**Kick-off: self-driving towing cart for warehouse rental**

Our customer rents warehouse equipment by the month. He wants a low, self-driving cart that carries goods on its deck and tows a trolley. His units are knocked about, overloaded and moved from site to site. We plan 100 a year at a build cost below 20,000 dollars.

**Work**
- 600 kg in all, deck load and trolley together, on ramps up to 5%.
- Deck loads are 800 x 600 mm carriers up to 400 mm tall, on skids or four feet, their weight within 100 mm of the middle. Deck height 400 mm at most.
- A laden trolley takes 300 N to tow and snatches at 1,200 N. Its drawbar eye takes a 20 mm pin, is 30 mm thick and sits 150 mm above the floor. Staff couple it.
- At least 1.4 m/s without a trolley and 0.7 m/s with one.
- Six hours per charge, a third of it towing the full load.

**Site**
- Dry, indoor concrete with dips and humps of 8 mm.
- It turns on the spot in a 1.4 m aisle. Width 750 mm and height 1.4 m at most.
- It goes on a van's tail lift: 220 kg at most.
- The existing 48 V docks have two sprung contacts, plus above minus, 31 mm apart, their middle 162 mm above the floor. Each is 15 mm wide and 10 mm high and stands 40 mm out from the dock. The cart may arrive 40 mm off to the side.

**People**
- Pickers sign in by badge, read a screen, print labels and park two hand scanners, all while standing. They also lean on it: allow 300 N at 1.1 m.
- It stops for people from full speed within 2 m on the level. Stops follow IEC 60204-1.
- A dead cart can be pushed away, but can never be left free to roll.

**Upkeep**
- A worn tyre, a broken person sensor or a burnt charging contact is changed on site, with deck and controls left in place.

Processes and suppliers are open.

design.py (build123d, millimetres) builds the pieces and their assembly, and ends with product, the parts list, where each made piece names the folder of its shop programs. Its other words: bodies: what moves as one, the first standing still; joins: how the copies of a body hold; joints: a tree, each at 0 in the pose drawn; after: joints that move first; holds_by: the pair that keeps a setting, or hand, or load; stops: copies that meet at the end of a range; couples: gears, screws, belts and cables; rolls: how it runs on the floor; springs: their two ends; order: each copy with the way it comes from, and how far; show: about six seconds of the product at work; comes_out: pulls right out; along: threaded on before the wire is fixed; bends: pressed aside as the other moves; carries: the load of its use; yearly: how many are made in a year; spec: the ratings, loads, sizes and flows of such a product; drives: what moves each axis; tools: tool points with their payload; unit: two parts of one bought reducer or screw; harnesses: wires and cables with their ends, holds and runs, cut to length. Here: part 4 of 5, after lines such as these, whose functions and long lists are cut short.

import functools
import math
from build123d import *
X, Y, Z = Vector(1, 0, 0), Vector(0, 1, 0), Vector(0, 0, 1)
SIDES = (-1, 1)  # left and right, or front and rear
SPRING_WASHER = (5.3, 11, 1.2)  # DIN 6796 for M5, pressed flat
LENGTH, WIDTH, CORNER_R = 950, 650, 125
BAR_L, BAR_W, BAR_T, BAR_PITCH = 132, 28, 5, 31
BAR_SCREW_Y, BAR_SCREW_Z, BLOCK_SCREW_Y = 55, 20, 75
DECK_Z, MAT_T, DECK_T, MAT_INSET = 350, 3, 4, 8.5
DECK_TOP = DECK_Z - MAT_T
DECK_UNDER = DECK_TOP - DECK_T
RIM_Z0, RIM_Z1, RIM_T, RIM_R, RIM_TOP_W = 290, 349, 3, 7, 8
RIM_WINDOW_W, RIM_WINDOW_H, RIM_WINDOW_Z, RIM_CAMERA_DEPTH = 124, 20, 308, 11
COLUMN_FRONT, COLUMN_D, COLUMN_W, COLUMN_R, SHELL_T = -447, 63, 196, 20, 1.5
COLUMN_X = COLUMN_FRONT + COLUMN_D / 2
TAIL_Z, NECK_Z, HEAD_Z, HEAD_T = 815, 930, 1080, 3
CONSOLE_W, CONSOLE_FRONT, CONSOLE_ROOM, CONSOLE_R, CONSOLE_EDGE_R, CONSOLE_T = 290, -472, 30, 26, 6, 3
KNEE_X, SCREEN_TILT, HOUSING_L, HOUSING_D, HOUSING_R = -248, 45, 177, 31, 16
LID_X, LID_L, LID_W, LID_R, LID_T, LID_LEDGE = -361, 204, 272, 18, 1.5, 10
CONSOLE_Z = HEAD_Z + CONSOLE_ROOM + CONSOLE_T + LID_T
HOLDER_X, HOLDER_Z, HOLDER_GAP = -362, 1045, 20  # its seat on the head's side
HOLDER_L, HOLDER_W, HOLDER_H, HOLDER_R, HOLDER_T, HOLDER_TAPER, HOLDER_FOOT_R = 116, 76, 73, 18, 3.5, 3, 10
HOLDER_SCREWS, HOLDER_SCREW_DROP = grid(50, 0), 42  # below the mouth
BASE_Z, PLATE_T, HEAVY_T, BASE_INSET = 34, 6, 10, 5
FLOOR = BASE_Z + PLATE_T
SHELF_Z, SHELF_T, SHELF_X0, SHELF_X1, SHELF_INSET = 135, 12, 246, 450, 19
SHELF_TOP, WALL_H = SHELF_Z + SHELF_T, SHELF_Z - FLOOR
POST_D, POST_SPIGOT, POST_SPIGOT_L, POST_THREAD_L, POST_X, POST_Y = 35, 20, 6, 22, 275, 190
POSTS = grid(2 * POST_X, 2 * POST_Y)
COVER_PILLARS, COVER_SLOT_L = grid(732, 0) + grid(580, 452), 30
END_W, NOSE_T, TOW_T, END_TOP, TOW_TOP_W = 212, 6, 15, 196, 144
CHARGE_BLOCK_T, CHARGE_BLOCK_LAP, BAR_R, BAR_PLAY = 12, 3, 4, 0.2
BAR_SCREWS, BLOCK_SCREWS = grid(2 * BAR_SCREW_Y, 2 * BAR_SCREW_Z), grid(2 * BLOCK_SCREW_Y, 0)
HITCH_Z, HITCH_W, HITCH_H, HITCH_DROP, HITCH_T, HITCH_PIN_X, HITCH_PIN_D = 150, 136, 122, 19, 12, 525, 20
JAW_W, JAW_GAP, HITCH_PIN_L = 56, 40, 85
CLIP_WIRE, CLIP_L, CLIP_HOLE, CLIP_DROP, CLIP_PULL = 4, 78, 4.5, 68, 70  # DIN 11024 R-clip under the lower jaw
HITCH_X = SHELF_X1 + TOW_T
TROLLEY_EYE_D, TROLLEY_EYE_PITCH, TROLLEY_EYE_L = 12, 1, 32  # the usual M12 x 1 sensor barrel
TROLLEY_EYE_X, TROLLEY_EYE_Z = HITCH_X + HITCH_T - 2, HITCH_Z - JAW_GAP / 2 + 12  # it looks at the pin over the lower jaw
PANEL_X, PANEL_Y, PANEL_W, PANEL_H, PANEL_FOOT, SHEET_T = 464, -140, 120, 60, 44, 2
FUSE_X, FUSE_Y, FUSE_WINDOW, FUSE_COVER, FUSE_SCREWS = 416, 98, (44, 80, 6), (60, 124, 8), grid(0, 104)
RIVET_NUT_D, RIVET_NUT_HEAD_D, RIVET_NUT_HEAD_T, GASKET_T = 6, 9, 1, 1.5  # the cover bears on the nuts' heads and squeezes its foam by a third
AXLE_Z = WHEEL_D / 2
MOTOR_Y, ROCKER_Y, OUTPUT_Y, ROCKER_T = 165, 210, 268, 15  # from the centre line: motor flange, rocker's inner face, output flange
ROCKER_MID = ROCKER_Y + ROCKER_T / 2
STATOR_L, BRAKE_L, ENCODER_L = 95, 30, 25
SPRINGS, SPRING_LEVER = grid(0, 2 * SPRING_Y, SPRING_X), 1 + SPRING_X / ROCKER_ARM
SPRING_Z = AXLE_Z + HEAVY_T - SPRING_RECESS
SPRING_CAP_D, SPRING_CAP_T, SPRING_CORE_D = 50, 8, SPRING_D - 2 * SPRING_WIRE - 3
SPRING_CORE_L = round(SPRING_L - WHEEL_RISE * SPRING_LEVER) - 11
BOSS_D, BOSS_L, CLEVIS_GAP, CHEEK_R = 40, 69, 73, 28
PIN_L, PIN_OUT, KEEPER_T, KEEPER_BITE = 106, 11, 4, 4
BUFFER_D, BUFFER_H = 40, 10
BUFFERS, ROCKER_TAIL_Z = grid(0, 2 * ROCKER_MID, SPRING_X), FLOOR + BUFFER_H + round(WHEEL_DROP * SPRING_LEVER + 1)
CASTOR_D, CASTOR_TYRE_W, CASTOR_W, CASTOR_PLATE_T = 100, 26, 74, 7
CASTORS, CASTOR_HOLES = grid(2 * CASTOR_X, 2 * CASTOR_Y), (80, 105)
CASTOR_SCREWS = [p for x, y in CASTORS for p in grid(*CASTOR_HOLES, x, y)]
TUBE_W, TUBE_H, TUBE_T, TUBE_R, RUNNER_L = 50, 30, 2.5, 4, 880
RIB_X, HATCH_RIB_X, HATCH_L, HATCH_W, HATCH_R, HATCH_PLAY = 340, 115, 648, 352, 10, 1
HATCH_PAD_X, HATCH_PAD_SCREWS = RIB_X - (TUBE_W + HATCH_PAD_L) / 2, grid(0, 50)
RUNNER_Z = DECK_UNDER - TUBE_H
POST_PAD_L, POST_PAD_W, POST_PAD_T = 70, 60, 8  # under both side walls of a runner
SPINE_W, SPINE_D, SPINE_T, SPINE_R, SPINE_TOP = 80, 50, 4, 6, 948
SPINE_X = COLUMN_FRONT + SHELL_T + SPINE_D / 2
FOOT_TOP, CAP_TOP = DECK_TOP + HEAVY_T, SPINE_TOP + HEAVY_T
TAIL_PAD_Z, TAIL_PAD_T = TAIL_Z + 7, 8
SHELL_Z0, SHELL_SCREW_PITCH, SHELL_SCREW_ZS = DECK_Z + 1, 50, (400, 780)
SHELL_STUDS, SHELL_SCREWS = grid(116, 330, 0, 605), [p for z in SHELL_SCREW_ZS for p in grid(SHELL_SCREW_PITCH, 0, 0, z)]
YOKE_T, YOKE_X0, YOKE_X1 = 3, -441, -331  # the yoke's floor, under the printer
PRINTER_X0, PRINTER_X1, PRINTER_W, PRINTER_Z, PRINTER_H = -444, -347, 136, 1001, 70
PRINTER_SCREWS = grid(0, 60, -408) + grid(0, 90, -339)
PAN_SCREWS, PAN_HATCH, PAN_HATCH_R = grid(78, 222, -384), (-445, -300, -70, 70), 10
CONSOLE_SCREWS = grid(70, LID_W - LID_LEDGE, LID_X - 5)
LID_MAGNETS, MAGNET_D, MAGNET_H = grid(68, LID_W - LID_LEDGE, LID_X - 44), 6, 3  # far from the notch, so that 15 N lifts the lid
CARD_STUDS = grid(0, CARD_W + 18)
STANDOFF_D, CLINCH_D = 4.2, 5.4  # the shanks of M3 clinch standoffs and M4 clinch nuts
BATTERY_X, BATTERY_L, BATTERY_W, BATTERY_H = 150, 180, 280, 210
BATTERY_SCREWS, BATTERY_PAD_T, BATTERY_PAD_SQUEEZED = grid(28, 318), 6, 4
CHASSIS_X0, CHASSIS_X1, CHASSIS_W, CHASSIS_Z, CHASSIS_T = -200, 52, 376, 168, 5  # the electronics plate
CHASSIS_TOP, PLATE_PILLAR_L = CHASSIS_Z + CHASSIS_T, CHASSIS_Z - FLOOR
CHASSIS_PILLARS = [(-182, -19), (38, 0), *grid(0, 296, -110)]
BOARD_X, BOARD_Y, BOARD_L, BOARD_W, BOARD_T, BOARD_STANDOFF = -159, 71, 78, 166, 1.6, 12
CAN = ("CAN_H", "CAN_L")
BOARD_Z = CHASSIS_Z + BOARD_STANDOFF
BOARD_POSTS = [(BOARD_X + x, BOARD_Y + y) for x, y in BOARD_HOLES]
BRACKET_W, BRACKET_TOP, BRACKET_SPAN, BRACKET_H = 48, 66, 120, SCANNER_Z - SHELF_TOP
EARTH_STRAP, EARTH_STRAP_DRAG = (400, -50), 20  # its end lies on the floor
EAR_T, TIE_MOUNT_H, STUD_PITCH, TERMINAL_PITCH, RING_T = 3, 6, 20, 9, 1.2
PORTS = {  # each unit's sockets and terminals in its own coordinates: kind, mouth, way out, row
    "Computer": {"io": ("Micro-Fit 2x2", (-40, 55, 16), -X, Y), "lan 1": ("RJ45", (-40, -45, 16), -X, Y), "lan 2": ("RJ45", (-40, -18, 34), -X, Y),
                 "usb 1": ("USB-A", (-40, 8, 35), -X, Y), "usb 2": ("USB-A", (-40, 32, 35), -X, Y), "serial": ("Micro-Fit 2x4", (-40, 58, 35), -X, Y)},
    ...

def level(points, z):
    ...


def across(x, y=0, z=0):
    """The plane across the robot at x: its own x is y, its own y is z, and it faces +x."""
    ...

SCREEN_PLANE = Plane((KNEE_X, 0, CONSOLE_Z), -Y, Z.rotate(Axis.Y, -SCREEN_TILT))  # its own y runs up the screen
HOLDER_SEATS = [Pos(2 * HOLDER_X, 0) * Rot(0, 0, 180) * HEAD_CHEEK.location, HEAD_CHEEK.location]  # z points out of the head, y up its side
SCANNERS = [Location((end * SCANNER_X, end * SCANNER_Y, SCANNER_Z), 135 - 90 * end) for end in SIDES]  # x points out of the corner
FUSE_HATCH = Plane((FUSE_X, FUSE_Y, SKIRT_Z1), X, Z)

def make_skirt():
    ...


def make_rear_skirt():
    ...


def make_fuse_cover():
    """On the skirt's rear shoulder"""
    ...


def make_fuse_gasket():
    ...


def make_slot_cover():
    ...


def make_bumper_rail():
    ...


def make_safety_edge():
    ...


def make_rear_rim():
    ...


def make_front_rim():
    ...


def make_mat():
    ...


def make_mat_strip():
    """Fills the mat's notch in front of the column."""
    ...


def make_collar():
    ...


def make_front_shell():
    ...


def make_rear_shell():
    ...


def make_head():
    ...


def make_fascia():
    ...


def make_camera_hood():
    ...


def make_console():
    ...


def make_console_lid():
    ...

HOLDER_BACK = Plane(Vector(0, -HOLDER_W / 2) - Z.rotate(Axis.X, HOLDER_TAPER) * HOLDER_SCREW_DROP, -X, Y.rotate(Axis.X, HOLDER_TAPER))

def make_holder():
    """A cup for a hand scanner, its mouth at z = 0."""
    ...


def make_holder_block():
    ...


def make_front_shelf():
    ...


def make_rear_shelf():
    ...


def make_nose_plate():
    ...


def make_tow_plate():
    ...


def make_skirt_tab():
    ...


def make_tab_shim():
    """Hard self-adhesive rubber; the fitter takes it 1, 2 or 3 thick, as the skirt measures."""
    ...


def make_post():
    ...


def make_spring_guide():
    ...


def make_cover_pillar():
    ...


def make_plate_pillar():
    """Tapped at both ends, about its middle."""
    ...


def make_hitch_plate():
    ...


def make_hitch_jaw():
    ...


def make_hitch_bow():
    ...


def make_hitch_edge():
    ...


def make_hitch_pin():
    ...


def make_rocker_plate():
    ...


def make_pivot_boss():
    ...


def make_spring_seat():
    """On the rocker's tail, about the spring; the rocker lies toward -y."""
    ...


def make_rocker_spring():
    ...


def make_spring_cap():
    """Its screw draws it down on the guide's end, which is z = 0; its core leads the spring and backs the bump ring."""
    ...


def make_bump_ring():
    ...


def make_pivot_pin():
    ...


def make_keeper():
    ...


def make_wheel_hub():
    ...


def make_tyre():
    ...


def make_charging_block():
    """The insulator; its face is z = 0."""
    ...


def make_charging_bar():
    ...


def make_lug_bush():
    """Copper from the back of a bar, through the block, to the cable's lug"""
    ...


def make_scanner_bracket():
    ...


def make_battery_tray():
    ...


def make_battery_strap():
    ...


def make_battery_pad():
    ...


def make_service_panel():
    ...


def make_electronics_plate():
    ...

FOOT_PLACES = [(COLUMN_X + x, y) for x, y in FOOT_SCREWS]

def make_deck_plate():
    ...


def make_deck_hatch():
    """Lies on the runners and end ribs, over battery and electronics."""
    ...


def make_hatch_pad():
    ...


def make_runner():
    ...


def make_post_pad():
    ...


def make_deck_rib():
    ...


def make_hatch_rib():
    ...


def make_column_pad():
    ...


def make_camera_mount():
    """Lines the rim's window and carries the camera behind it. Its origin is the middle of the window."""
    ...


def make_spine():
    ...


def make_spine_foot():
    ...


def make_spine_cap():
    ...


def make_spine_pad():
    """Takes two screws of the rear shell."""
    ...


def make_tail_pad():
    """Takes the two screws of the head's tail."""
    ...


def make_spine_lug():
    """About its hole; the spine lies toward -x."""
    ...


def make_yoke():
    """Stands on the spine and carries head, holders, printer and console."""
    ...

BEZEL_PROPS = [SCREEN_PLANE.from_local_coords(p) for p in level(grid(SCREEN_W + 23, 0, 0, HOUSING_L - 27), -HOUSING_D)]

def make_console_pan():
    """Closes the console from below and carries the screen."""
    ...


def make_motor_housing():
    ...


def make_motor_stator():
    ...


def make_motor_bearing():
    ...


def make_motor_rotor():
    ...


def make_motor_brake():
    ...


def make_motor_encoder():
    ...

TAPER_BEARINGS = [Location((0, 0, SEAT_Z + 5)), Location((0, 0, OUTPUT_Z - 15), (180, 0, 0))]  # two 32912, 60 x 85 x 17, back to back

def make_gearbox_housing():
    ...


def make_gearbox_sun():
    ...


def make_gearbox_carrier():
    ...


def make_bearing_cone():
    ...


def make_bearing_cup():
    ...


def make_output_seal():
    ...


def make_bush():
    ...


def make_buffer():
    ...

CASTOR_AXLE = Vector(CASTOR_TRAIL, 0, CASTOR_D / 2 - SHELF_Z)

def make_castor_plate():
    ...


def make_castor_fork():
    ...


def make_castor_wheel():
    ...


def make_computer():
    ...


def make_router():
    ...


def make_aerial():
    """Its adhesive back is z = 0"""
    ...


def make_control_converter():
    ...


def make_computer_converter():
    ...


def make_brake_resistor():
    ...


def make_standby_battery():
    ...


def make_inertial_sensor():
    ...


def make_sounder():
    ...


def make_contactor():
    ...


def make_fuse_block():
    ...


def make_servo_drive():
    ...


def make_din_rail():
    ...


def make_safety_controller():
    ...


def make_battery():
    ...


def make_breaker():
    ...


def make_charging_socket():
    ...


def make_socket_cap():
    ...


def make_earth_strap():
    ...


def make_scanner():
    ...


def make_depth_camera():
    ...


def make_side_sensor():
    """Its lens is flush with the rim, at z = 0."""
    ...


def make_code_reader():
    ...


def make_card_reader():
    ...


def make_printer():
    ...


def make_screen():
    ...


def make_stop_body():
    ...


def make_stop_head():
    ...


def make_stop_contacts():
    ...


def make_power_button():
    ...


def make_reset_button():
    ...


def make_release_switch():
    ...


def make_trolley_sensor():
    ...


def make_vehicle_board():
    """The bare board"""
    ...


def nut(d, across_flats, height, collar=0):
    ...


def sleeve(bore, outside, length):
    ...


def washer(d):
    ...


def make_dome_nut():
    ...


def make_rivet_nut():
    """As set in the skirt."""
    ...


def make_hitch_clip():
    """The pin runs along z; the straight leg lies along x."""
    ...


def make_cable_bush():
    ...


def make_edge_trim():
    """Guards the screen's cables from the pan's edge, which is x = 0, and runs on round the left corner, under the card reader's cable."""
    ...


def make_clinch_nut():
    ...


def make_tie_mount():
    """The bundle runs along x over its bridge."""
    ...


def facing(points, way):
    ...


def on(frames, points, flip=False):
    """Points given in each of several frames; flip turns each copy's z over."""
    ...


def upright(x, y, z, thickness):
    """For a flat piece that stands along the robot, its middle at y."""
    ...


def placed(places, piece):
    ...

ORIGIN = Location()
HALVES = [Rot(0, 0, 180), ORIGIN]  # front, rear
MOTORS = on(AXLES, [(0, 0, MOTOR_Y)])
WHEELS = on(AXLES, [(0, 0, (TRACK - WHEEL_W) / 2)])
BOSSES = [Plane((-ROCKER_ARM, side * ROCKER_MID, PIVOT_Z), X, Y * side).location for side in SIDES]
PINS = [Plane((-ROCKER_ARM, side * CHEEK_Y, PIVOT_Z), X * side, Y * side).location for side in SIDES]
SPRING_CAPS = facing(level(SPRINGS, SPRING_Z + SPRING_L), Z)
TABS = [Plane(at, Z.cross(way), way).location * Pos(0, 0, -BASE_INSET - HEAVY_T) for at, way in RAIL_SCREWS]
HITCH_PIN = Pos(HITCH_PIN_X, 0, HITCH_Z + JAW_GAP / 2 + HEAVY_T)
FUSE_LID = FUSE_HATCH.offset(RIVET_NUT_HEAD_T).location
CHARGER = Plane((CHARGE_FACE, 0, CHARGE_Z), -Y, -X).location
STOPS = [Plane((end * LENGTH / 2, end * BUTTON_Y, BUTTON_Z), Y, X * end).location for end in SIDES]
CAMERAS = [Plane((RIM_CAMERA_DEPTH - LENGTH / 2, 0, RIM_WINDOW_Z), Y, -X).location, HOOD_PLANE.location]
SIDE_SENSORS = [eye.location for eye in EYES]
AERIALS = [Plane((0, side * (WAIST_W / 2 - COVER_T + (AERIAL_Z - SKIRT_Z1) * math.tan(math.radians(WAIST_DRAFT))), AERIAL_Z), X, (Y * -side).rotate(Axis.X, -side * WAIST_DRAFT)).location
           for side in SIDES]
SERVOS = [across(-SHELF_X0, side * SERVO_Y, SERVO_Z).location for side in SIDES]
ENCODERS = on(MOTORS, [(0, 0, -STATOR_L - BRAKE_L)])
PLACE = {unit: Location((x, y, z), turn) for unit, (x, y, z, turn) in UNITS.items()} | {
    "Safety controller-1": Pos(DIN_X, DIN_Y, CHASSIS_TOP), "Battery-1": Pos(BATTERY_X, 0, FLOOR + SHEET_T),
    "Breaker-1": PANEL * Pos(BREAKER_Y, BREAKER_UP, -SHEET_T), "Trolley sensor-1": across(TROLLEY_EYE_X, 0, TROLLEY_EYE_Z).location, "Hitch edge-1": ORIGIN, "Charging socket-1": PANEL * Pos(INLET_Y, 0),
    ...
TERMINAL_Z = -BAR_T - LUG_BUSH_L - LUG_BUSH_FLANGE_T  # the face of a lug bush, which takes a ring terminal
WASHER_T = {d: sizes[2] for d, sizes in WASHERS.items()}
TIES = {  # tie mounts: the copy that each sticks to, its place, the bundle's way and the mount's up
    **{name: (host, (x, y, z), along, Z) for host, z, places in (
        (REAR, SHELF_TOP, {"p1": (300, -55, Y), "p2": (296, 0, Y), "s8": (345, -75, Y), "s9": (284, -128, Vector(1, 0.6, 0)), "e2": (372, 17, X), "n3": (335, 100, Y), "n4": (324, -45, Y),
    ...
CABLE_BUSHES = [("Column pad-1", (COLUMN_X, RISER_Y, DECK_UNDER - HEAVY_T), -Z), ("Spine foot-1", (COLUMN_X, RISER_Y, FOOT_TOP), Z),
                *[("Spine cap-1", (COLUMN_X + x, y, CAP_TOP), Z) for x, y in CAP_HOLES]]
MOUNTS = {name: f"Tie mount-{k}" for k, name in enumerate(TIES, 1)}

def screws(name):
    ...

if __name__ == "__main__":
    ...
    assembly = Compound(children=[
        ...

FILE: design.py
        across(-SHELF_X1 - NOSE_T, 0, FLOOR).location * make_nose_plate(),  # Nose plate-1
        across(SHELF_X1, 0, FLOOR).location * make_tow_plate(),  # Tow plate-1
        *placed(TABS, make_skirt_tab()),  # Skirt tab
        *placed(on(TABS, [(0, 0, HEAVY_T)]), make_tab_shim()),  # Tab shim
        Pos(0, 0, SHELF_Z) * make_front_shelf(),  # Front shelf-1
        Pos(0, 0, SHELF_Z) * make_rear_shelf(),  # Rear shelf-1
        *placed(facing(level(POSTS, SHELF_TOP), Z), make_post()),  # Post
        *placed(facing(level(SPRINGS, FLOOR), Z), make_spring_guide()),  # Spring guide
        *placed(facing(level(CASTORS, SHELF_Z), Z), make_castor_plate()),  # Castor plate
        *placed(facing(level(CASTORS, SHELF_Z), Z), make_castor_fork()),  # Castor fork
        *placed(facing([CASTOR_AXLE + p for p in level(CASTORS, SHELF_Z)], Y), make_castor_wheel()),  # Castor wheel
        *placed(facing(level(CASTOR_SCREWS, SHELF_Z - CASTOR_PLATE_T), -Z), washer(10)),  # Castor washer
        *placed([upright(0, side * ROCKER_MID, AXLE_Z, ROCKER_T) for side in SIDES], make_rocker_plate()),  # Rocker plate
        *placed(BOSSES, make_pivot_boss()),  # Pivot boss
        *placed([Pos(*p, AXLE_Z) * half for p, half in zip(SPRINGS, HALVES)], make_spring_seat()),  # Spring seat
        *placed(facing(level(SPRINGS, SPRING_Z), Z), make_rocker_spring()),  # Rocker spring
        *placed(SPRING_CAPS, make_spring_cap()),  # Spring cap
        *placed(on(SPRING_CAPS, [(0, 0, -SPRING_CORE_L - BUFFER_H)]), make_bump_ring()),  # Bump ring
        *placed(on(SPRING_CAPS, [(0, 0, SPRING_CAP_T)]), washer(10)),  # Cap washer
        *placed([boss * Rot(turn, 0, 0) * Pos(0, 0, BOSS_L / 2) for boss in BOSSES for turn in (180, 0)], make_bush()),  # Bush
        *placed(MOTORS, make_gearbox_housing()),  # Gearbox housing
        *placed(MOTORS, make_gearbox_sun()),  # Gearbox sun
        *placed(MOTORS, make_gearbox_carrier()),  # Gearbox carrier
        *placed([motor * seat for motor in MOTORS for seat in TAPER_BEARINGS], make_bearing_cone()),  # Bearing cone
        *placed([motor * seat for motor in MOTORS for seat in TAPER_BEARINGS], make_bearing_cup()),  # Bearing cup
        *placed(MOTORS, make_output_seal()),  # Output seal
        *placed(MOTORS, make_motor_housing()),  # Motor housing
        *placed(MOTORS, make_motor_stator()),  # Motor stator
        *placed(MOTORS, make_motor_rotor()),  # Motor rotor
        *placed(on(MOTORS, [(0, 0, -2), (0, 0, 14 - STATOR_L)]), make_motor_bearing()),  # Motor bearing

        *placed(on(MOTORS, [(0, 0, -STATOR_L)]), make_motor_brake()),  # Motor brake
        *placed(ENCODERS, make_motor_encoder()),  # Motor encoder
        *placed(WHEELS, make_wheel_hub()),  # Wheel hub
        *placed(WHEELS, make_tyre()),  # Tyre
        *placed(PINS, make_pivot_pin()),  # Pivot pin
        *placed(on(PINS, [(0, 0, -KEEPER_T)]), make_keeper()),  # Keeper
        *placed(facing(level(BUFFERS, FLOOR), Z), make_buffer()),  # Buffer
        across(HITCH_X, 0, HITCH_Z).location * make_hitch_plate(),  # Hitch plate-1
        *placed([Pos(HITCH_PIN_X, 0, HITCH_Z + z) for z in (-JAW_GAP / 2 - HEAVY_T, JAW_GAP / 2)], make_hitch_jaw()),  # Hitch jaw
        ORIGIN * make_hitch_bow(),  # Hitch bow-1
        PLACE["Hitch edge-1"] * make_hitch_edge(),  # Hitch edge-1
        PLACE["Trolley sensor-1"] * make_trolley_sensor(),  # Trolley sensor-1
        across(SHELF_X1 - 4, 0, TROLLEY_EYE_Z).location * nut(TROLLEY_EYE_D, 17, 4),  # Trolley sensor nut-1
        HITCH_PIN * make_hitch_pin(),  # Hitch pin-1
        HITCH_PIN * Location((0, 0, -CLIP_DROP), -90) * make_hitch_clip(),  # Hitch clip-1
        Pos(*EARTH_STRAP, BASE_Z) * make_earth_strap(),  # Earth strap-1
        *placed(SERVOS, make_servo_drive()),  # Servo drive
        PLACE["Brake resistor-1"] * make_brake_resistor(),  # Brake resistor-1
        PLACE["Inertial sensor-1"] * make_inertial_sensor(),  # Inertial sensor-1
        PLACE["Sounder-1"] * make_sounder(),  # Sounder-1
        PLACE["Control converter-1"] * make_control_converter(),  # Control converter-1
        PLACE["Computer converter-1"] * make_computer_converter(),  # Computer converter-1
        *placed([PLACE[f"Contactor-{k}"] for k in (1, 2)], make_contactor()),  # Contactor
        PLACE["Standby battery-1"] * make_standby_battery(),  # Standby battery-1
        PLACE["Fuse block-1"] * make_fuse_block(),  # Fuse block-1
        CHARGER * make_charging_block(),  # Charging block-1
        *placed([CHARGER * half * Pos(0, BAR_PITCH / 2, -BAR_T) for half in HALVES], make_charging_bar()),  # Charging bar
        *placed(on([CHARGER], level(BAR_SCREWS[:2], -BAR_T), flip=True), make_lug_bush()),  # Lug bush
        *placed(on([CHARGER], level(BAR_SCREWS[:2], TERMINAL_Z - RING_T), flip=True), sleeve(*SPRING_WASHER)),  # Lug washer
        *placed(on([CHARGER], level(BAR_SCREWS[:2], TERMINAL_Z - RING_T - SPRING_WASHER[2]) + level(BAR_SCREWS[2:], -CHARGE_BLOCK_T), flip=True), nut(5, 8, 4.7)),  # Bar nut
        Pos(PANEL_X, PANEL_Y, SHELF_TOP) * make_service_panel(),  # Service panel-1
        PLACE["Breaker-1"] * make_breaker(),  # Breaker-1
        PLACE["Charging socket-1"] * make_charging_socket(),  # Charging socket-1
        PLACE["Charging socket-1"] * Pos(0, 0, -SHEET_T - 4) * nut(24, 29, 4),  # Socket nut-1
        PLACE["Charging socket-1"] * make_socket_cap(),  # Socket cap-1
        PLACE["Release switch-1"] * make_release_switch(),  # Release switch-1
        PLACE["Release switch-1"] * Pos(0, 0, -CONSOLE_T - 3) * nut(16, 19, 3),  # Release switch nut-1
        *placed(on(SCANNERS, [(0, 0, -BRACKET_H)]), make_scanner_bracket()),  # Scanner bracket
        *placed(SCANNERS, make_scanner()),  # Scanner
        *placed(facing(level(CHASSIS_PILLARS, FLOOR + PLATE_PILLAR_L / 2), Z), make_plate_pillar()),  # Plate pillar
        Pos(0, 0, CHASSIS_Z) * make_electronics_plate(),  # Electronics plate-1
        *placed(facing(level(BOARD_POSTS, CHASSIS_Z), Z), sleeve(3, STANDOFF_D, BOARD_STANDOFF)),  # Board standoff
        Pos(BOARD_X, BOARD_Y, BOARD_Z) * make_vehicle_board(),  # Vehicle board-1
        PLACE["Safety controller-1"] * make_din_rail(),  # DIN rail-1
        PLACE["Safety controller-1"] * make_safety_controller(),  # Safety controller-1
        PLACE["Computer-1"] * make_computer(),  # Computer-1
        PLACE["Router-1"] * make_router(),  # Router-1
        Pos(BATTERY_X, 0, FLOOR) * make_battery_tray(),  # Battery tray-1
        PLACE["Battery-1"] * make_battery(),  # Battery-1
        PLACE["Battery-1"] * make_battery_strap(),  # Battery strap-1
        PLACE["Battery-1"] * Pos(0, 0, BATTERY_H + BATTERY_PAD_SQUEEZED - BATTERY_PAD_T) * make_battery_pad(),  # Battery pad-1
        *placed([Plane(at, along, up).location for _, at, along, up in TIES.values()], make_tie_mount()),  # Tie mount
        *placed([Plane(at, z_dir=up).location for _, at, up in CABLE_BUSHES], make_cable_bush()),  # Cable bush
        *placed(facing(level(COVER_PILLARS, SHELF_TOP), Z), make_cover_pillar()),  # Cover pillar
        ORIGIN * make_skirt(),  # Skirt-1
        ORIGIN * make_rear_skirt(),  # Rear skirt-1
        *placed(on([FUSE_HATCH.location], FUSE_SCREWS), make_rivet_nut()),  # Rivet nut
        FUSE_LID * Pos(0, 0, -GASKET_T) * make_fuse_gasket(),  # Fuse gasket-1
        FUSE_LID * make_fuse_cover(),  # Fuse cover-1
        ORIGIN * make_slot_cover(),  # Slot cover-1
        *placed(AERIALS, make_aerial()),  # Aerial
        *placed(HALVES, make_bumper_rail()),  # Bumper rail
        *placed(HALVES, make_safety_edge()),  # Safety edge
        Pos(0, 0, DECK_UNDER) * make_deck_plate(),  # Deck plate-1
        *placed([Pos(0, side * POST_Y, RUNNER_Z + TUBE_H / 2) for side in SIDES], make_runner()),  # Runner
        *placed(on([ORIGIN], level(POSTS, RUNNER_Z - POST_PAD_T)), make_post_pad()),  # Post pad
        *placed(facing(level(POSTS, RUNNER_Z + TUBE_T), Z), washer(10)),  # Deck washer
        *placed([Location((end * RIB_X, 0, RUNNER_Z + TUBE_H / 2), 90) for end in SIDES], make_deck_rib()),  # Deck rib
        *placed([Pos(end * HATCH_PAD_X, 0, DECK_UNDER - HEAVY_T) for end in SIDES], make_hatch_pad()),  # Hatch pad
        Pos(0, 0, DECK_UNDER) * make_deck_hatch(),  # Deck hatch-1
        *placed([Location((end * HATCH_RIB_X, 0, RUNNER_Z + TUBE_H / 2), 90) for end in SIDES], make_hatch_rib()),  # Hatch rib
        Pos(0, 0, DECK_UNDER - HEAVY_T) * make_column_pad(),  # Column pad-1
        HALVES[0] * make_front_rim(),  # Front rim-1
        HALVES[1] * make_rear_rim(),  # Rear rim-1
        Pos(0, 0, DECK_TOP) * make_mat(),  # Mat-1
        Pos(0, 0, DECK_TOP) * make_mat_strip(),  # Mat strip-1
        *placed(STOPS, make_stop_body()),  # Stop body
        *placed(STOPS, make_stop_head()),  # Stop head
        *placed(on(STOPS, [(0, 0, -RIM_T - 6)]), nut(22, 26, 6)),  # Stop nut
        *placed(STOPS, make_stop_contacts()),  # Stop contacts
        PLACE["Power button-1"] * make_power_button(),  # Power button-1
        PLACE["Power button-1"] * Pos(0, 0, -RIM_T - 3) * nut(22, 25, 3),  # Power button nut-1
        Pos(-LENGTH / 2, 0, RIM_WINDOW_Z) * make_camera_mount(),  # Camera mount-1
        *placed(CAMERAS, make_depth_camera()),  # Depth camera
        *placed(SIDE_SENSORS, make_side_sensor()),  # Side sensor
        Pos(COLUMN_X, 0, DECK_TOP) * make_spine_foot(),  # Spine foot-1
        *placed(facing(level(FOOT_PLACES, FOOT_TOP), Z), washer(8)),  # Foot washer
        Pos(SPINE_X, 0, FOOT_TOP) * make_spine(),  # Spine-1
        *placed([across(SPINE_X + SPINE_D / 2, 0, z).location for z in SHELL_SCREW_ZS], make_spine_pad()),  # Spine pad
        across(SPINE_X + SPINE_D / 2, 0, TAIL_PAD_Z).location * make_tail_pad(),  # Tail pad-1
        Pos(COLUMN_X, 0, SPINE_TOP) * make_spine_cap(),  # Spine cap-1
        *placed([across(COLUMN_FRONT + SHELL_T, y, z).location * HALVES[y > 0] for y, z in SHELL_STUDS], make_spine_lug()),  # Spine lug
        Pos(COLUMN_X, 0, 0) * make_front_shell(),  # Front shell-1
        Pos(COLUMN_X, 0, 0) * make_rear_shell(),  # Rear shell-1
        *placed(on([across(COLUMN_FRONT).location], SHELL_STUDS), sleeve(0, 4, 18)),  # Shell stud
        *placed(on([across(COLUMN_FRONT + SHELL_T + HEAVY_T).location], SHELL_STUDS), washer(4)),  # Shell washer
        *placed(on([across(COLUMN_FRONT + SHELL_T + HEAVY_T + WASHER_T[4]).location], SHELL_STUDS), nut(4, 7, 3.2, 1.8)),  # Shell nut
        *placed([Pos(COLUMN_X, 0, DECK_Z) * half for half in HALVES], make_collar()),  # Collar
        ORIGIN * make_camera_hood(),  # Camera hood-1
        PLACE["Code reader-1"] * make_code_reader(),  # Code reader-1
        ORIGIN * make_head(),  # Head-1
        ORIGIN * make_fascia(),  # Fascia-1
        ORIGIN * make_yoke(),  # Yoke-1
        *placed(facing(level(PAN_SCREWS, HEAD_Z - YOKE_T), -Z), make_clinch_nut()),  # Clinch nut
        *placed(facing(level(PRINTER_SCREWS, CAP_TOP), Z), sleeve(0, 4, 10)),  # Yoke stud
        *placed(facing(level(PRINTER_SCREWS, CAP_TOP + YOKE_T), Z), nut(4, 7, PRINTER_Z - CAP_TOP - YOKE_T)),  # Printer standoff
        PLACE["Printer-1"] * make_printer(),  # Printer-1
        *placed(HOLDER_SEATS, make_holder_block()),  # Holder block
        *placed([seat * Pos(0, 0, HOLDER_GAP) * HOLDER_BACK.location.inverse() for seat in HOLDER_SEATS], make_holder()),  # Holder
        *placed([p for z in (-HEAD_T - YOKE_T - WASHER_T[4], HOLDER_GAP + HOLDER_T) for p in on(HOLDER_SEATS, level(HOLDER_SCREWS, z))], washer(4)),  # Holder washer
        *placed(on(HOLDER_SEATS, level(HOLDER_SCREWS, HOLDER_GAP + HOLDER_T + WASHER_T[4])), make_dome_nut()),  # Holder nut
        ORIGIN * make_console_pan(),  # Console pan-1
        Pos(PAN_HATCH[1], 0, HEAD_Z) * make_edge_trim(),  # Edge trim-1
        *placed(facing(level(CONSOLE_SCREWS, HEAD_Z), Z), sleeve(3, STANDOFF_D, CONSOLE_ROOM)),  # Console standoff
        *placed(facing(BEZEL_PROPS, SCREEN_PLANE.z_dir), sleeve(3, STANDOFF_D, HOUSING_D - CONSOLE_T)),  # Bezel standoff
        PLACE["Screen-1"] * make_screen(),  # Screen-1
        ORIGIN * make_console(),  # Console-1
        PLACE["Reset button-1"] * make_reset_button(),  # Reset button-1
        PLACE["Reset button-1"] * Pos(0, 0, -CONSOLE_T - 3) * nut(16, 19, 3),  # Reset button nut-1
        *placed(facing(level(LID_MAGNETS, CONSOLE_Z - LID_T - MAGNET_H), Z), sleeve(0, MAGNET_D, MAGNET_H)),  # Magnet
        Pos(LID_X, 0, CONSOLE_Z - LID_T) * make_console_lid(),  # Console lid-1
        PLACE["Card reader-1"] * make_card_reader(),  # Card reader-1
        *placed(on([PLACE["Card reader-1"]], level(CARD_STUDS, LID_T), flip=True), sleeve(0, 4, 10)),  # Lid stud
        *placed(on([PLACE["Card reader-1"]], level(CARD_STUDS, -2), flip=True), nut(4, 7, 3.2, 1.8)),  # Lid nut
        *screws("Castor screw"),  # Castor screw
        *screws("Bridge screw"),  # Bridge screw
        *screws("Gearbox screw"),  # Gearbox screw
        *screws("Motor screw"),  # Motor screw
        *screws("Hub screw"),  # Hub screw
        *screws("Wheel screw"),  # Wheel screw
        *screws("Keeper screw"),  # Keeper screw
        *screws("Spring screw"),  # Spring screw
        *screws("Servo screw"),  # Servo screw
        *screws("Unit screw"),  # Unit screw
        *screws("Earth screw"),  # Earth screw
        *screws("Terminal screw"),  # Terminal screw
        *screws("Bar screw"),  # Bar screw
        *screws("Block screw"),  # Block screw
        *screws("Scanner screw"),  # Scanner screw
        *screws("Bracket screw"),  # Bracket screw
        *screws("Breaker screw"),  # Breaker screw
        *screws("Plate screw"),  # Plate screw
        *screws("Pillar screw"),  # Pillar screw
        *screws("DIN rail screw"),  # DIN rail screw
        *screws("Board screw"),  # Board screw
        *screws("Battery screw"),  # Battery screw
        *screws("Cover screw"),  # Cover screw
        *screws("Fuse screw"),  # Fuse screw
        *screws("Bumper screw"),  # Bumper screw
        *screws("Hitch screw"),  # Hitch screw
        *screws("Rim screw"),  # Rim screw
        *screws("Sensor screw"),  # Sensor screw
        *screws("Camera screw"),  # Camera screw
        *screws("Mount screw"),  # Mount screw
        *screws("Foot screw"),  # Foot screw
        *screws("Shell screw"),  # Shell screw
        *screws("Yoke screw"),  # Yoke screw
        *screws("Tail screw"),  # Tail screw
        *screws("Holder screw"),  # Holder screw
        *screws("Printer screw"),  # Printer screw
        *screws("Pan screw"),  # Pan screw
        *screws("Screen screw"),  # Screen screw
        *screws("Console screw"),  # Console screw
        *screws("Hatch screw"),  # Hatch screw
        *screws("Deck screw"),  # Deck screw
    ])


# ---------------------------------------------------------------- Wiring
# Rails
#   48 V, 40 A: battery > 50 A breaker > fuse block, in 16 mm2. In 6 mm2: 25 A for each servo drive (18 A at full power; the drive limits its input to 20 A, and gives
#               its 60 A peak in the phases up to a third of full speed); 30 A: Contactor-1 > charging bars; 30 A: Contactor-2 > charging socket; it never drives and
#               charges at once. In AWG18: 7.5 A: control converter; 5 A: computer converter. The battery's own contactor precharges the drives when it wakes, and stays closed.
#   24 V, 3 A (5 A while printing): control converter > vehicle board. 3 A: safety controller, which feeds scanners, trolley sensor and brakes; 2 A: the drives' logic;
#               4 A: screen and printer; 2 A: router, inertial sensor, sounder, lamp, the coil of Contactor-1 and the standby battery's charger.
#   24 V, 1 A: standby battery > the safety controller's standstill relay (open above 0.3 m/s, closed when it is dead) > a contact of each stop button > release key >
#               both drives' forced-release inputs. The brakes stay lifted only while a hand holds the key turned, for 20 minutes in all with all else dead.
#   12 V, 2 A: computer converter > computer. 5 V: computer > both cameras and both side sensors; screen > code reader and card reader.
# Each motor, brake and encoder: its own servo drive, by the motor and encoder cables; the right drive's chopper takes the braking resistor. There is no fan.
# Stop buttons (two channels each), reset button, three safety edges, scanners, trolley sensor and each encoder's second output, on a cable of its own: safety controller.
# A stop is of category 1 (IEC 60204-1): the drives brake on a watched ramp, then the controller takes both torque-off inputs of each, and both poles of each brake's
# only supply; at once, if the ramp is missed. The ramp is 0.8 m/s2: 640 N for 800 kg with no help from drag, of the 700 that the tyres grip.
# The controller limits the speed to 1.5 m/s, and to 0.8 unless the trolley sensor sees the bare hitch pin. The 600 kg is deck load and trolley together, on ramps to 5%.
# It picks each scanner's field by two complementary pairs. Front: fast (3.5 m), slow (1.1 m, to 0.8 m/s), turning, docking; the lengths hold for 820 kg down 5%, at 0.42 m/s2.
# Rear: reversing, turning, coupling, towing (which leaves the trolley out, and holds only forward). Coupling holds only under 0.15 m/s, and docking under 0.05.
# It keeps the torque off while the release key is turned, a plug bridges the socket's loop, or a charging contactor's mirror contact is open.
# The hand charger closes Contactor-2 itself, through two pilot pins, and its voltage wakes a flat battery. So does the power button a charged one.
# CAN runs at 250 kbit/s, as short stubs from the board.
def port(copy, name="main", **words):
    kind, mouth, out, row = PORTS[copy[:-2]][name]
    frame = Plane(PLACE[copy])
    out, row = (frame.from_local_coords(way) - frame.origin for way in (out, row))
    return {"on": copy, "by": kind, "at": frame.from_local_coords(mouth), "out": out, "row": row} | words


def terminal(copy, name, places, pitch, **words):
    """Some of a row of terminals, their middle so many places along the row."""
    end = port(copy, name, pitch=pitch, **words)
    return end | {"at": end["at"] + end["row"] * places * pitch}


def contactor(k, side, **words):
    end = port(f"Contactor-{k}", **words)
    return end | {"at": end["at"] + Y * side * STUD_PITCH / 2}


def charging_bar(side):
    return {"on": f"Terminal screw-{1 + (side > 0)}", "by": "ring M5", "at": (CHARGER * Pos(-BAR_SCREW_Y, side * BAR_SCREW_Z, TERMINAL_Z)).position, "out": -Y, "row": X}


def release_link(way, other, **words):
    """One half of the plug pair that takes the brakes' release circuit up to the deck."""
    return {"by": "Micro-Fit 2x1", "mates": f"{other}.link", "at": Vector(TIES["s1"][1]) + Z * 70, "out": Z * -way, "row": Y} | words


def header(reference, **words):
    return {"board": "Vehicle board-1", "ref": reference} | words


def ties(**heights):
    """Cable ties on the mounts named, with the height of the bundle's middle over each bridge."""
    return {name: {"tie": MOUNTS[name], "at": Vector(TIES[name][1]) + TIES[name][3] * (TIE_MOUNT_H + height), "along": TIES[name][2]} for name, height in heights.items()}


def supply(nets, source, load, size, amps, pins=(1, 2, 1, 2)):
    """A red and a black wire; pins: both at the source, then both at the load."""
    return [[net, f"{source}.{pins[k]}", f"{load}.{pins[k + 2]}", f"{size} {colour}", amps] for k, (net, colour) in enumerate(zip(nets, ("red", "black")))]


def cable(kind, d, start, end, nets=(), start_pins=range(1, 9), end_pins=range(1, 9), amps=0.05):
    colours = ("white", "brown", "green", "yellow", "grey", "pink", "blue", "red")  # DIN 47100
    cores = [[net, str(a), str(b), colour, amps] for net, a, b, colour in zip(nets, start_pins, end_pins, colours)]
    return {"kind": kind, "d": d, "from": start, "to": end} | ({"cores": cores} if cores else {"amps": amps})


def loop(name, source, contact, pins):
    """A contact that the safety controller watches."""
    return supply(signals(name, "out", "back"), source, contact, "AWG26", 0.01, pins)


def signals(prefix, *names):
    return [f"{prefix} {name}" for name in names]


PAIR, TWO_PAIRS, LAN, USB = ("2x0.25 twisted pair cable", 3.2), ("4x0.25 twisted pairs cable", 4.2), ("Cat6 slim patch cable", 4), ("USB cable", 4)
SCANNER_CABLE, COAX = ("8x0.14 cable", 5), ("50 ohm coax", 2.8)
SCANNER_PINS = ("24 V", "OSSD 1", "0 V", "OSSD 2", "field A1", "field A2", "field B1", "field B2")  # pins 1 to 4 as IEC 60947-5-2
LAST_MOUNT, ON_DECK = "Cover pillar-1", "@deck"
HARNESSES = [
    *[{"name": f"{hand} motor", "after": MOUNTS["m1"],
       "ends": {"motor": port(f"Motor housing-{k}"), "drive": port(f"Servo drive-{k}", "motor", pitch=6)},
       "holds": ties(**{f"m{k}": 4}), "runs": [["motor", 150, f"m{k}", 52, "drive"]],
       "wires": [*[[f"{hand} {phase}", f"motor.{n}", f"drive.{n}", f"AWG14 silicone {colour}", 20] for n, phase, colour in ((1, "U", "red"), (2, "V", "white"), (3, "W", "black"))],
                 *supply(signals(hand, "brake +", "brake -"), "drive", "motor", "AWG22 silicone", 0.5, (4, 5, 4, 5))]} for k, hand in ((1, "Left"), (2, "Right"))],
    *[{"name": f"{hand} encoder", "after": "Castor screw-1",
       "ends": {"encoder": port(f"Motor encoder-{k}"), "drive": port(f"Servo drive-{k}", "encoder", keyed="grey housing")}, "runs": [["encoder", 190, "drive"]],
       "cables": [cable("8x0.14 screened robot cable", 5.5, "encoder", "drive", signals(hand, "5 V", "0 V", "A+", "A-", "B+", "B-", "Z+", "Z-"))]} for k, hand in ((1, "Left"), (2, "Right"))],
    {"name": "Wheel speeds", "after": MOUNTS["b2"],
     "ends": {"left": port("Motor encoder-1", "safe"), "right": port("Motor encoder-2", "safe"), "safety": port("Safety controller-1", "speeds", after="Plate screw-1")},
     "holds": ties(v1=4), "runs": [["left", 170, "v1"], ["right", 185, "v1"], ["v1", 180, [-240, -10, 175], [-240, -36, 215], "safety"]],
     "cables": [cable("6x0.14 screened robot cable", 4.5, end, "safety", signals(f"{end} speed", "5 V", "0 V", "sin+", "sin-", "cos+", "cos-"), end_pins=range(pin, pin + 6))
                for end, pin in (("left", 1), ("right", 7))]},
    {"name": "Braking resistor", "after": MOUNTS["b2"], "ends": {"resistor": port("Brake resistor-1"), "drive": port("Servo drive-2", "chopper", pitch=6)},
     "runs": [["resistor", 115, "drive"]], "wires": supply(("Chopper +", "Chopper -"), "drive", "resistor", "AWG16 silicone", 3)},
    {"name": "Floor", "after": MOUNTS["b2"],
     "ends": {"board": header("J2", after="Board screw-1"), "safety": port("Safety controller-1", "drives", after="Plate screw-1"), "left": port("Servo drive-1", "control"),
              "right": port("Servo drive-2", "control"), "sensor": port("Inertial sensor-1"), "sounder": port("Sounder-1")},
     "holds": ties(b1=6, b2=6, b3=4),
     "runs": [["board", 95, [-232, 5, 160], "b1", 100, [-222, 2, 65], "b2", 85, [-156, -15, 52], "b3", 115, [-160, -120, 58], "left"], ["safety", 115, [-234, -28, 168], "b1"],
              ["b2", 90, [-160, 22, 58], "right"], ["b2", 70, "sensor"], ["b3", 60, "sounder"]],
     "wires": [*supply(("+24V_DRIVE", "GND"), "board", "left", "AWG22", 0.1, (1, 8, 1, 2)), *supply(("+24V_DRIVE", "GND"), "board", "right", "AWG22", 0.1, (3, 10, 1, 2)),
               *supply(("+24V_AUX", "GND"), "board", "sensor", "AWG24", 0.02, (5, 12, 1, 2)), *supply(("+24V_AUX", "HORN"), "board", "sounder", "AWG24", 0.04, (7, 14, 1, 2))],
     "cables": [*[cable(*PAIR, "board", end, CAN, (pin, pin + 7), (3, 4)) for end, pin in (("left", 2), ("right", 4), ("sensor", 6))],
                *[cable(*TWO_PAIRS, "safety", end, signals(end, "torque off A", "torque off B", "brake supply +", "brake supply -"), range(pin, pin + 4), range(5, 9), 0.5)
                  for end, pin in (("left", 1), ("right", 5))]]},
    {"name": "Battery", "after": LAST_MOUNT,
     "ends": {"battery": port("Battery-1", "power"), "line": terminal("Breaker-1", "main", -0.5, STUD_PITCH), "load": terminal("Breaker-1", "main", 0.5, STUD_PITCH),
              **{name: port("Fuse block-1", name) for name in ("feed", "return")}, **{name: terminal("Fuse block-1", name, 2.5, TERMINAL_PITCH) for name in ("plus", "minus")},
              "socket": port("Charging socket-1", pitch=8), "k2 in": contactor(2, 1), "k2 out": contactor(2, -1)},
     "holds": ties(p1=6, p2=7),
     "runs": [["load", 160, [335, -108, 185], "p1", 57, "p2", 115, "feed"], ["battery", 275, [272, 20, 210], [300, 105, 200], "return"], ["battery", 245, [290, -28, 228], [330, -95, 215], "line"],
              ["socket", 215, [335, -150, 185], "p1"], ["socket", 200, [350, -115, 204], "k2 out"], ["k2 in", 130, [320, -36, 185], "p2"], ["p2", 120, "plus"], ["p2", 195, [305, 100, 178], "minus"]],
     "wires": [["Battery +", "battery.1", "line.1", "16 mm2 silicone red", 40], ["+48V", "load.1", "feed.1", "16 mm2 silicone red", 40], ["0V", "battery.2", "return.1", "16 mm2 silicone black", 40],
               ["Socket fused", "plus.1", "k2 in.1", "6 mm2 silicone red", 25], ["Socket +", "k2 out.1", "socket.1", "6 mm2 silicone red", 25], ["0V", "socket.2", "minus.1", "6 mm2 silicone black", 25]]},
    {"name": "Power", "after": LAST_MOUNT,
     "ends": {**{name: terminal("Fuse block-1", name, -0.5, TERMINAL_PITCH) for name in ("plus", "minus")},
              "k1 in": contactor(1, -1), "bar": charging_bar(-1), "left": port("Servo drive-1", "dc"), "right": port("Servo drive-2", "dc"),
              "control": port("Control converter-1", "in"), "computer": port("Computer converter-1", "in")},
     "holds": ties(p9=8.5, p3=8.5, p4=8.5, p5=8.5, p6=8.5, p7=6.5, p8=5.5),
     "runs": [["minus", 105, "p9"], {"via": ["plus", 125, "p9", 116, [245, 160, 176], "p3", 155, "p4", 116, "p5", 120, "p6"], "cover": "ties"},
              ["p6", 140, [-245, 150, 175], "p7", 115, "p8"], ["p6", 185, [-275, 158, 182], "control"], ["p6", 240, [-250, 130, 195], [-255, 55, 195], "k1 in"],
              ["p6", 165, [-228, 150, 200], [-228, 105, 200], "right"], {"via": ["p7", 260, [-290, 72, 157], [-345, 84, 156], [-400, 45, 158], [-432, 10, 150], "bar"], "cover": "sleeve"},
              ["p8", 125, [-255, -60, 185], "left"], ["p8", 190, [-285, -110, 176], "computer"]],
     "wires": [["Dock fused", "plus.3", "k1 in.1", "6 mm2 silicone red", 25], ["0V", "minus.3", "bar.1", "6 mm2 silicone black", 25],
               *[wire for end, pin, size, amps in (("control", 1, "AWG18", 2.7), ("computer", 2, "AWG18", 0.7), ("left", 4, "6 mm2 silicone", 18), ("right", 5, "6 mm2 silicone", 18))
                 for wire in ([f"{end} fused", f"plus.{pin}", f"{end}.1", f"{size} red", amps], ["0V", f"minus.{pin}", f"{end}.2", f"{size} black", amps])]]},
    {"name": "Dock link", "after": LAST_MOUNT, "ends": {"k1 out": contactor(1, 1, out=Y), "bar": charging_bar(1)}, "runs": [["k1 out", 220, [-345, 98, 186], [-385, 70, 180], [-425, 14, 180], "bar"]],
     "wires": [["Dock +", "k1 out.1", "bar.1", "6 mm2 silicone red", 25]]},
    {"name": "Signal", "after": LAST_MOUNT,
     "ends": {"inlet": header("J1"), "board": header("J3"), "computer": port("Computer-1", "io"), "safety": port("Safety controller-1"), "router": port("Router-1", "supply"),
              "tail": port("Safety controller-1", "tail", keyed="coding pins"), "battery": port("Battery-1", "bms"), "24 V": port("Control converter-1", "out"), "12 V": port("Computer converter-1", "out"),
              **{f"k{k}": port(f"Contactor-{k}", "coil") for k in (1, 2)}, **{f"edge {k}": port(f"Safety edge-{k}") for k in (1, 2)}, "edge 3": port("Hitch edge-1", after="@hitch", keyed="yellow label"),
              "pilot": port("Charging socket-1", "pilot", pitch=3), "trolley": port("Trolley sensor-1"), "link": release_link(1, "Deck"), "standby": port("Standby battery-1"),
              "left": port("Servo drive-1", "release"), "right": port("Servo drive-2", "release")},
     "holds": ties(a1=5.5, a2=5.5, a3=4.5, s1=3, s2=3.5, s3=4, s4=4, s5=2.5, s6=2.5, s7=2.5, s8=2, s9=2.5, e1=1.5, e2=2),
     # The edges' plugs hang out through the end plates until the edges go on; their slack is then pushed back.
     "runs": [["inlet", 85, "a2"], ["board", 57, "a2"], ["computer", 95, "a2"], ["a2", 90, "a1", 100, "a3", 140, [-115, -157, 183], "s4", 85, "s3", 70, "s2", 85, "s1", 185, [-296, 70, 169], "24 V"],
              ["a1", 58, "safety"], ["a1", 75, "router"], ["a1", 185, [-55, -100, 215], "battery"], ["s3", 105, [-310, -140, 168], "12 V"], ["s2", 65, "standby"], ["s1", 65, "k1"],
              ["s3", 55, "left"], ["s1", 135, [-262, 30, 178], [-232, 42, 170], "right"], ["tail", 110, "s5"],
              ["a3", 75, "s5", 80, "s6", 158, [95, -190, 180], "s7", 122, "s9", 90, "s8", 55, "k2"], ["e2", 75, [398, 15, 160], [425, 2, 144], "trolley"], ["s2", 110, "link"], ["s9", 165, [360, -160, 165], "pilot"],
              ["s1", 115, [-320, 3, 159], [-360, 16, 157], "e1"], {"via": ["e1", 230, [-422, -5, 135], [-400, -20, 85], "edge 1"], "cover": "sleeve"},
              ["s8", 115, [342, -5, 155], "e2"], {"via": ["e2", 250, [405, 11, 160], [420, 9, 138], [390, 15, 80], "edge 2"], "cover": "sleeve"},
              {"via": ["e2", 235, [405, 11, 162], [420, 12, 138], [390, 40, 100], "edge 3"], "cover": "sleeve"}],

     "wires": [*supply(("+24V", "GND"), "24 V", "inlet", "AWG18", 3, (1, 2, 1, 4)), *supply(("+12V", "12 V return"), "12 V", "computer", "AWG20", 2),
               *supply(("+24V_AUX", "DOCK_COIL"), "inlet", "k1", "AWG24", 0.13, (2, 5, 1, 2)), *supply(("+24V_AUX", "STANDBY_CHARGE"), "inlet", "standby", "AWG24", 0.13, (3, 6, 1, 4)),
               *supply(("+24V_SAFE", "GND"), "board", "safety", "AWG22", 1.7, (1, 7, 1, 2)), *supply(("+24V_AUX", "GND"), "board", "router", "AWG24", 0.2, (6, 12, 1, 2)),
               *supply(("Pilot +", "Pilot -"), "pilot", "k2", "AWG24", 0.13), ["Standby +", "standby.2", "link.1", "AWG24 red", 1],
               *[wire for end, pin in (("left", 5), ("right", 6)) for wire in (["Release", "link.2", f"{end}.1", "AWG24 orange", 0.5], ["Standby -", f"standby.{pin}", f"{end}.2", "AWG24 black", 0.5])],
               *loop("Dock mirror", "safety", "k1", (5, 6, 3, 4)), *loop("Edge 1", "safety", "edge 1", (7, 8, 1, 4)), *loop("Edge 2", "safety", "edge 2", (9, 10, 1, 4)),
               *loop("Edge 3", "tail", "edge 3", (1, 2, 1, 4)), *loop("Socket mirror", "tail", "k2", (3, 4, 3, 4)), *loop("Plug", "tail", "pilot", (5, 6, 3, 4)),
               *supply(signals("Trolley", "24 V", "0 V"), "tail", "trolley", "AWG26", 0.02, (7, 8, 1, 3)), *supply(signals("Trolley", "out", "in"), "tail", "trolley", "AWG26", 0.01, (9, 10, 4, 2))],
     "cables": [cable(*PAIR, "board", "safety", CAN, (2, 8), (3, 4)), cable(*PAIR, "board", "computer", CAN, (3, 9), (3, 4)),
                cable(*TWO_PAIRS, "board", "battery", (*CAN, "WAKE_A", "WAKE_B"), (4, 10, 5, 11))]},
    {"name": "Front scanner", "after": LAST_MOUNT,
     "ends": {"io": port("Scanner-1", "io"), "lan": port("Scanner-1", "lan", keyed="D-coded"), "safety": port("Safety controller-1", "front", keyed="coding pins"), "router": port("Router-1", "lan 1")},
     "holds": ties(n1=4.5, n2=2.5),
     "runs": [["io", 115, [-306, -168, 172], "n1", 130, [-200, -165, 198], "safety"], ["lan", 120, "n1", 85, "n2", 200, [-70, -168, 195], "router"]],
     "cables": [cable(*SCANNER_CABLE, "safety", "io", signals("Front scanner", *SCANNER_PINS), amps=0.17), cable(*LAN, "lan", "router")]},
    {"name": "Rear scanner", "after": LAST_MOUNT,
     "ends": {"io": port("Scanner-2", "io"), "lan": port("Scanner-2", "lan", keyed="D-coded"), "safety": port("Safety controller-1", "rear", keyed="coding pins"), "router": port("Router-1", "lan 3")},
     "holds": ties(n3=4.5, n4=4.5, n5=4.5, n6=3, n7=3, n8=4.5),
     "runs": [["io", 130, [325, 160, 165], "n3", 150, "n4", 130, [328, -120, 166], "n8", 151, [250, -168, 172], "n5", 159, "n6", 85, "n7", 110, "safety"], ["lan", 115, [338, 150, 165], "n3"],
              ["n5", 195, [70, -185, 195], "router"]],
     "cables": [cable(*SCANNER_CABLE, "safety", "io", signals("Rear scanner", *SCANNER_PINS), amps=0.17), cable(*LAN, "lan", "router")]},
    {"name": "Uplink", "after": LAST_MOUNT, "ends": {"computer": port("Computer-1", "lan 1"), "router": port("Router-1", "lan 2")}, "runs": [["computer", 140, [-98, -5, 200], "router"]],
     "cables": [cable(*LAN, "computer", "router")]},
    *[{"name": f"{hand} aerial", "after": f"Aerial-{k}", "ends": {"aerial": port(f"Aerial-{k}"), "router": port("Router-1", f"aerial {k}")}, "runs": [["aerial", length, "router"]],
       "cables": [cable(*COAX, "aerial", "router")]} for k, hand, length in ((1, "Left", 165), (2, "Right", 305))],
    {"name": "Deck", "after": MOUNTS["d1"],
     "ends": {"board": header("J4", after=ON_DECK), "safety": port("Safety controller-1", "deck", after=ON_DECK), **{name: port("Computer-1", name, after=ON_DECK) for name in ("lan 2", "usb 1", "usb 2")},
              **{f"stop {k}": port(f"Stop contacts-{k}", pitch=6) for k in (1, 2)}, **{f"camera {k}": port(f"Depth camera-{k}", "usb") for k in (1, 2)},
              "link": release_link(-1, "Signal", after=ON_DECK), "standstill": port("Safety controller-1", "release", after=ON_DECK), "key": port("Release switch-1", pitch=3),
              "power": port("Power button-1"), "reset": port("Reset button-1", pitch=5), "screen": port("Screen-1", "supply"), "network": port("Screen-1", "lan"), "printer": port("Printer-1", "supply")},
     "holds": ties(d1=7, d2=3, d3=3, d4=3, d5=3, c1=5, c2=5, c3=5, y1=4.5),
     # The runs down to the chassis are plugged through the deck's hatch.
     "runs": [{"via": ["board", 230, [-250, 110, 235], "d1"], "cover": "braid"},
              {"via": ["d1", 240, [-397, 74, 308], [-415, 74, 335], [-415, 74, 362], "c1", 140, "c2", 140, "c3", 320, [-406, 62, 870], [-415, 61, 940], [-414, 62, 966], "y1"], "cover": "braid"}, ["y1", 175, [-322, 70, 1050], [-310, 58, 1085], [-275, 72, 1090], "network"],
              {"via": ["safety", 315, [-275, -60, 265], [-260, 40, 285], "d1"], "cover": "braid"}, *[[name, 380, [-130, y, 240], [-240, y, 280], "d1"] for name, y in (("lan 2", 0), ("usb 1", 15), ("usb 2", 30))],
              ["d1", 325, [-230, 120, 298], "d3", 230, "d4", 240, [250, 135, 302], "d5", 95, "stop 2"], ["d1", 125, [-382, 52, 312], "d2", 135, [-390, -90, 320], "stop 1"], ["d1", 120, "power"],
              ["d1", 135, [-415, 97, 304], "camera 1"], ["c3", 145, [-425, 85, 830], "camera 2"], ["link", 165, [-280, 30, 285], "d1"], {"via": ["standstill", 285, [-250, -60, 265], [-260, 40, 285], "d1"], "cover": "braid"},
              ["y1", 185, [-330, 60, 1058], [-312, 62, 1094], "key"],
              ["y1", 190, [-325, 62, 1055], [-308, 48, 1088], "screen"], ["y1", 100, [-315, 70, 1028], "printer"], ["y1", 275, [-332, 55, 1060], [-335, -20, 1080], [-302, -75, 1093], "reset"]],
     "wires": [*supply(("+24V_HEAD", "GND"), "board", "screen", "AWG20", 0.5, (1, 5, 1, 2)), *supply(("+24V_HEAD", "GND"), "board", "printer", "AWG20", 2, (2, 6, 1, 2)),
               *supply(("WAKE_A", "WAKE_B"), "board", "power", "AWG24", 0.01, (3, 7, 1, 2)), *supply(("+24V_AUX", "LAMP"), "board", "power", "AWG24", 0.02, (4, 8, 3, 4)),
               *supply(("Reset test", "Reset"), "safety", "reset", "AWG24", 0.01, (9, 10, 1, 2)), *loop("Released", "standstill", "key", (3, 4, 3, 4)),
               *[[*wire, "AWG24 orange", 1] for wire in (("Standby +", "link.1", "standstill.1"), ("At rest", "standstill.2", "stop 2.5"), ("Rear stop out", "stop 2.6", "stop 1.5"),
                                                         ("Both stops out", "stop 1.6", "key.1"), ("Release", "key.2", "link.2"))]],
     "cables": [*[cable(*TWO_PAIRS, "safety", f"stop {k}", signals(f"Stop {k}", "test A", "A", "test B", "B"), range(4 * k - 3, 4 * k + 1)) for k in (1, 2)],
                *[cable(*USB, f"usb {k}", f"camera {k}", amps=0.6) for k in (1, 2)], cable(*LAN, "lan 2", "network")]},
    {"name": "Side sensors", "after": MOUNTS["d1"], "ends": {"computer": port("Computer-1", "serial", after=ON_DECK, keyed="blue label"), "left": port("Side sensor-1"), "right": port("Side sensor-2")},
     "holds": ties(d6=2, d7=2),
     "runs": [["computer", 430, [-85, 120, 255], [-30, -100, 280], "d6", 110, "left"], ["computer", 210, [-85, 135, 250], [-30, 150, 285], "d7", 110, "right"]],
     "cables": [cable("4x0.14 cable", 3, "computer", end, signals(f"{end} sensor", "5 V", "0 V", "out", "in"), range(pin, pin + 4), amps=0.1) for end, pin in (("left", 1), ("right", 5))]},
    {"name": "Printer data", "after": "Pan screw-1", "ends": {"printer": port("Printer-1", "usb"), "screen": port("Screen-1", "usb")}, "runs": [["printer", 128, [-309, 20, 1060], [-298, 20, 1091], "screen"]],
     "cables": [cable(*USB, "screen", "printer")]},
    {"name": "Code reader", "after": "Pan screw-1", "ends": {"reader": port("Code reader-1"), "screen": port("Screen-1", "code", keyed="red housing")},
     "runs": [["reader", 335, [-413, 0, 940], [-410, 0, 975], [-335, -10, 992], [-318, -15, 1060], [-305, -15, 1088], "screen"]],
     "cables": [cable("4x0.14 cable", 3, "screen", "reader", signals("Code reader", "5 V", "0 V", "out", "in"), amps=0.2)]},
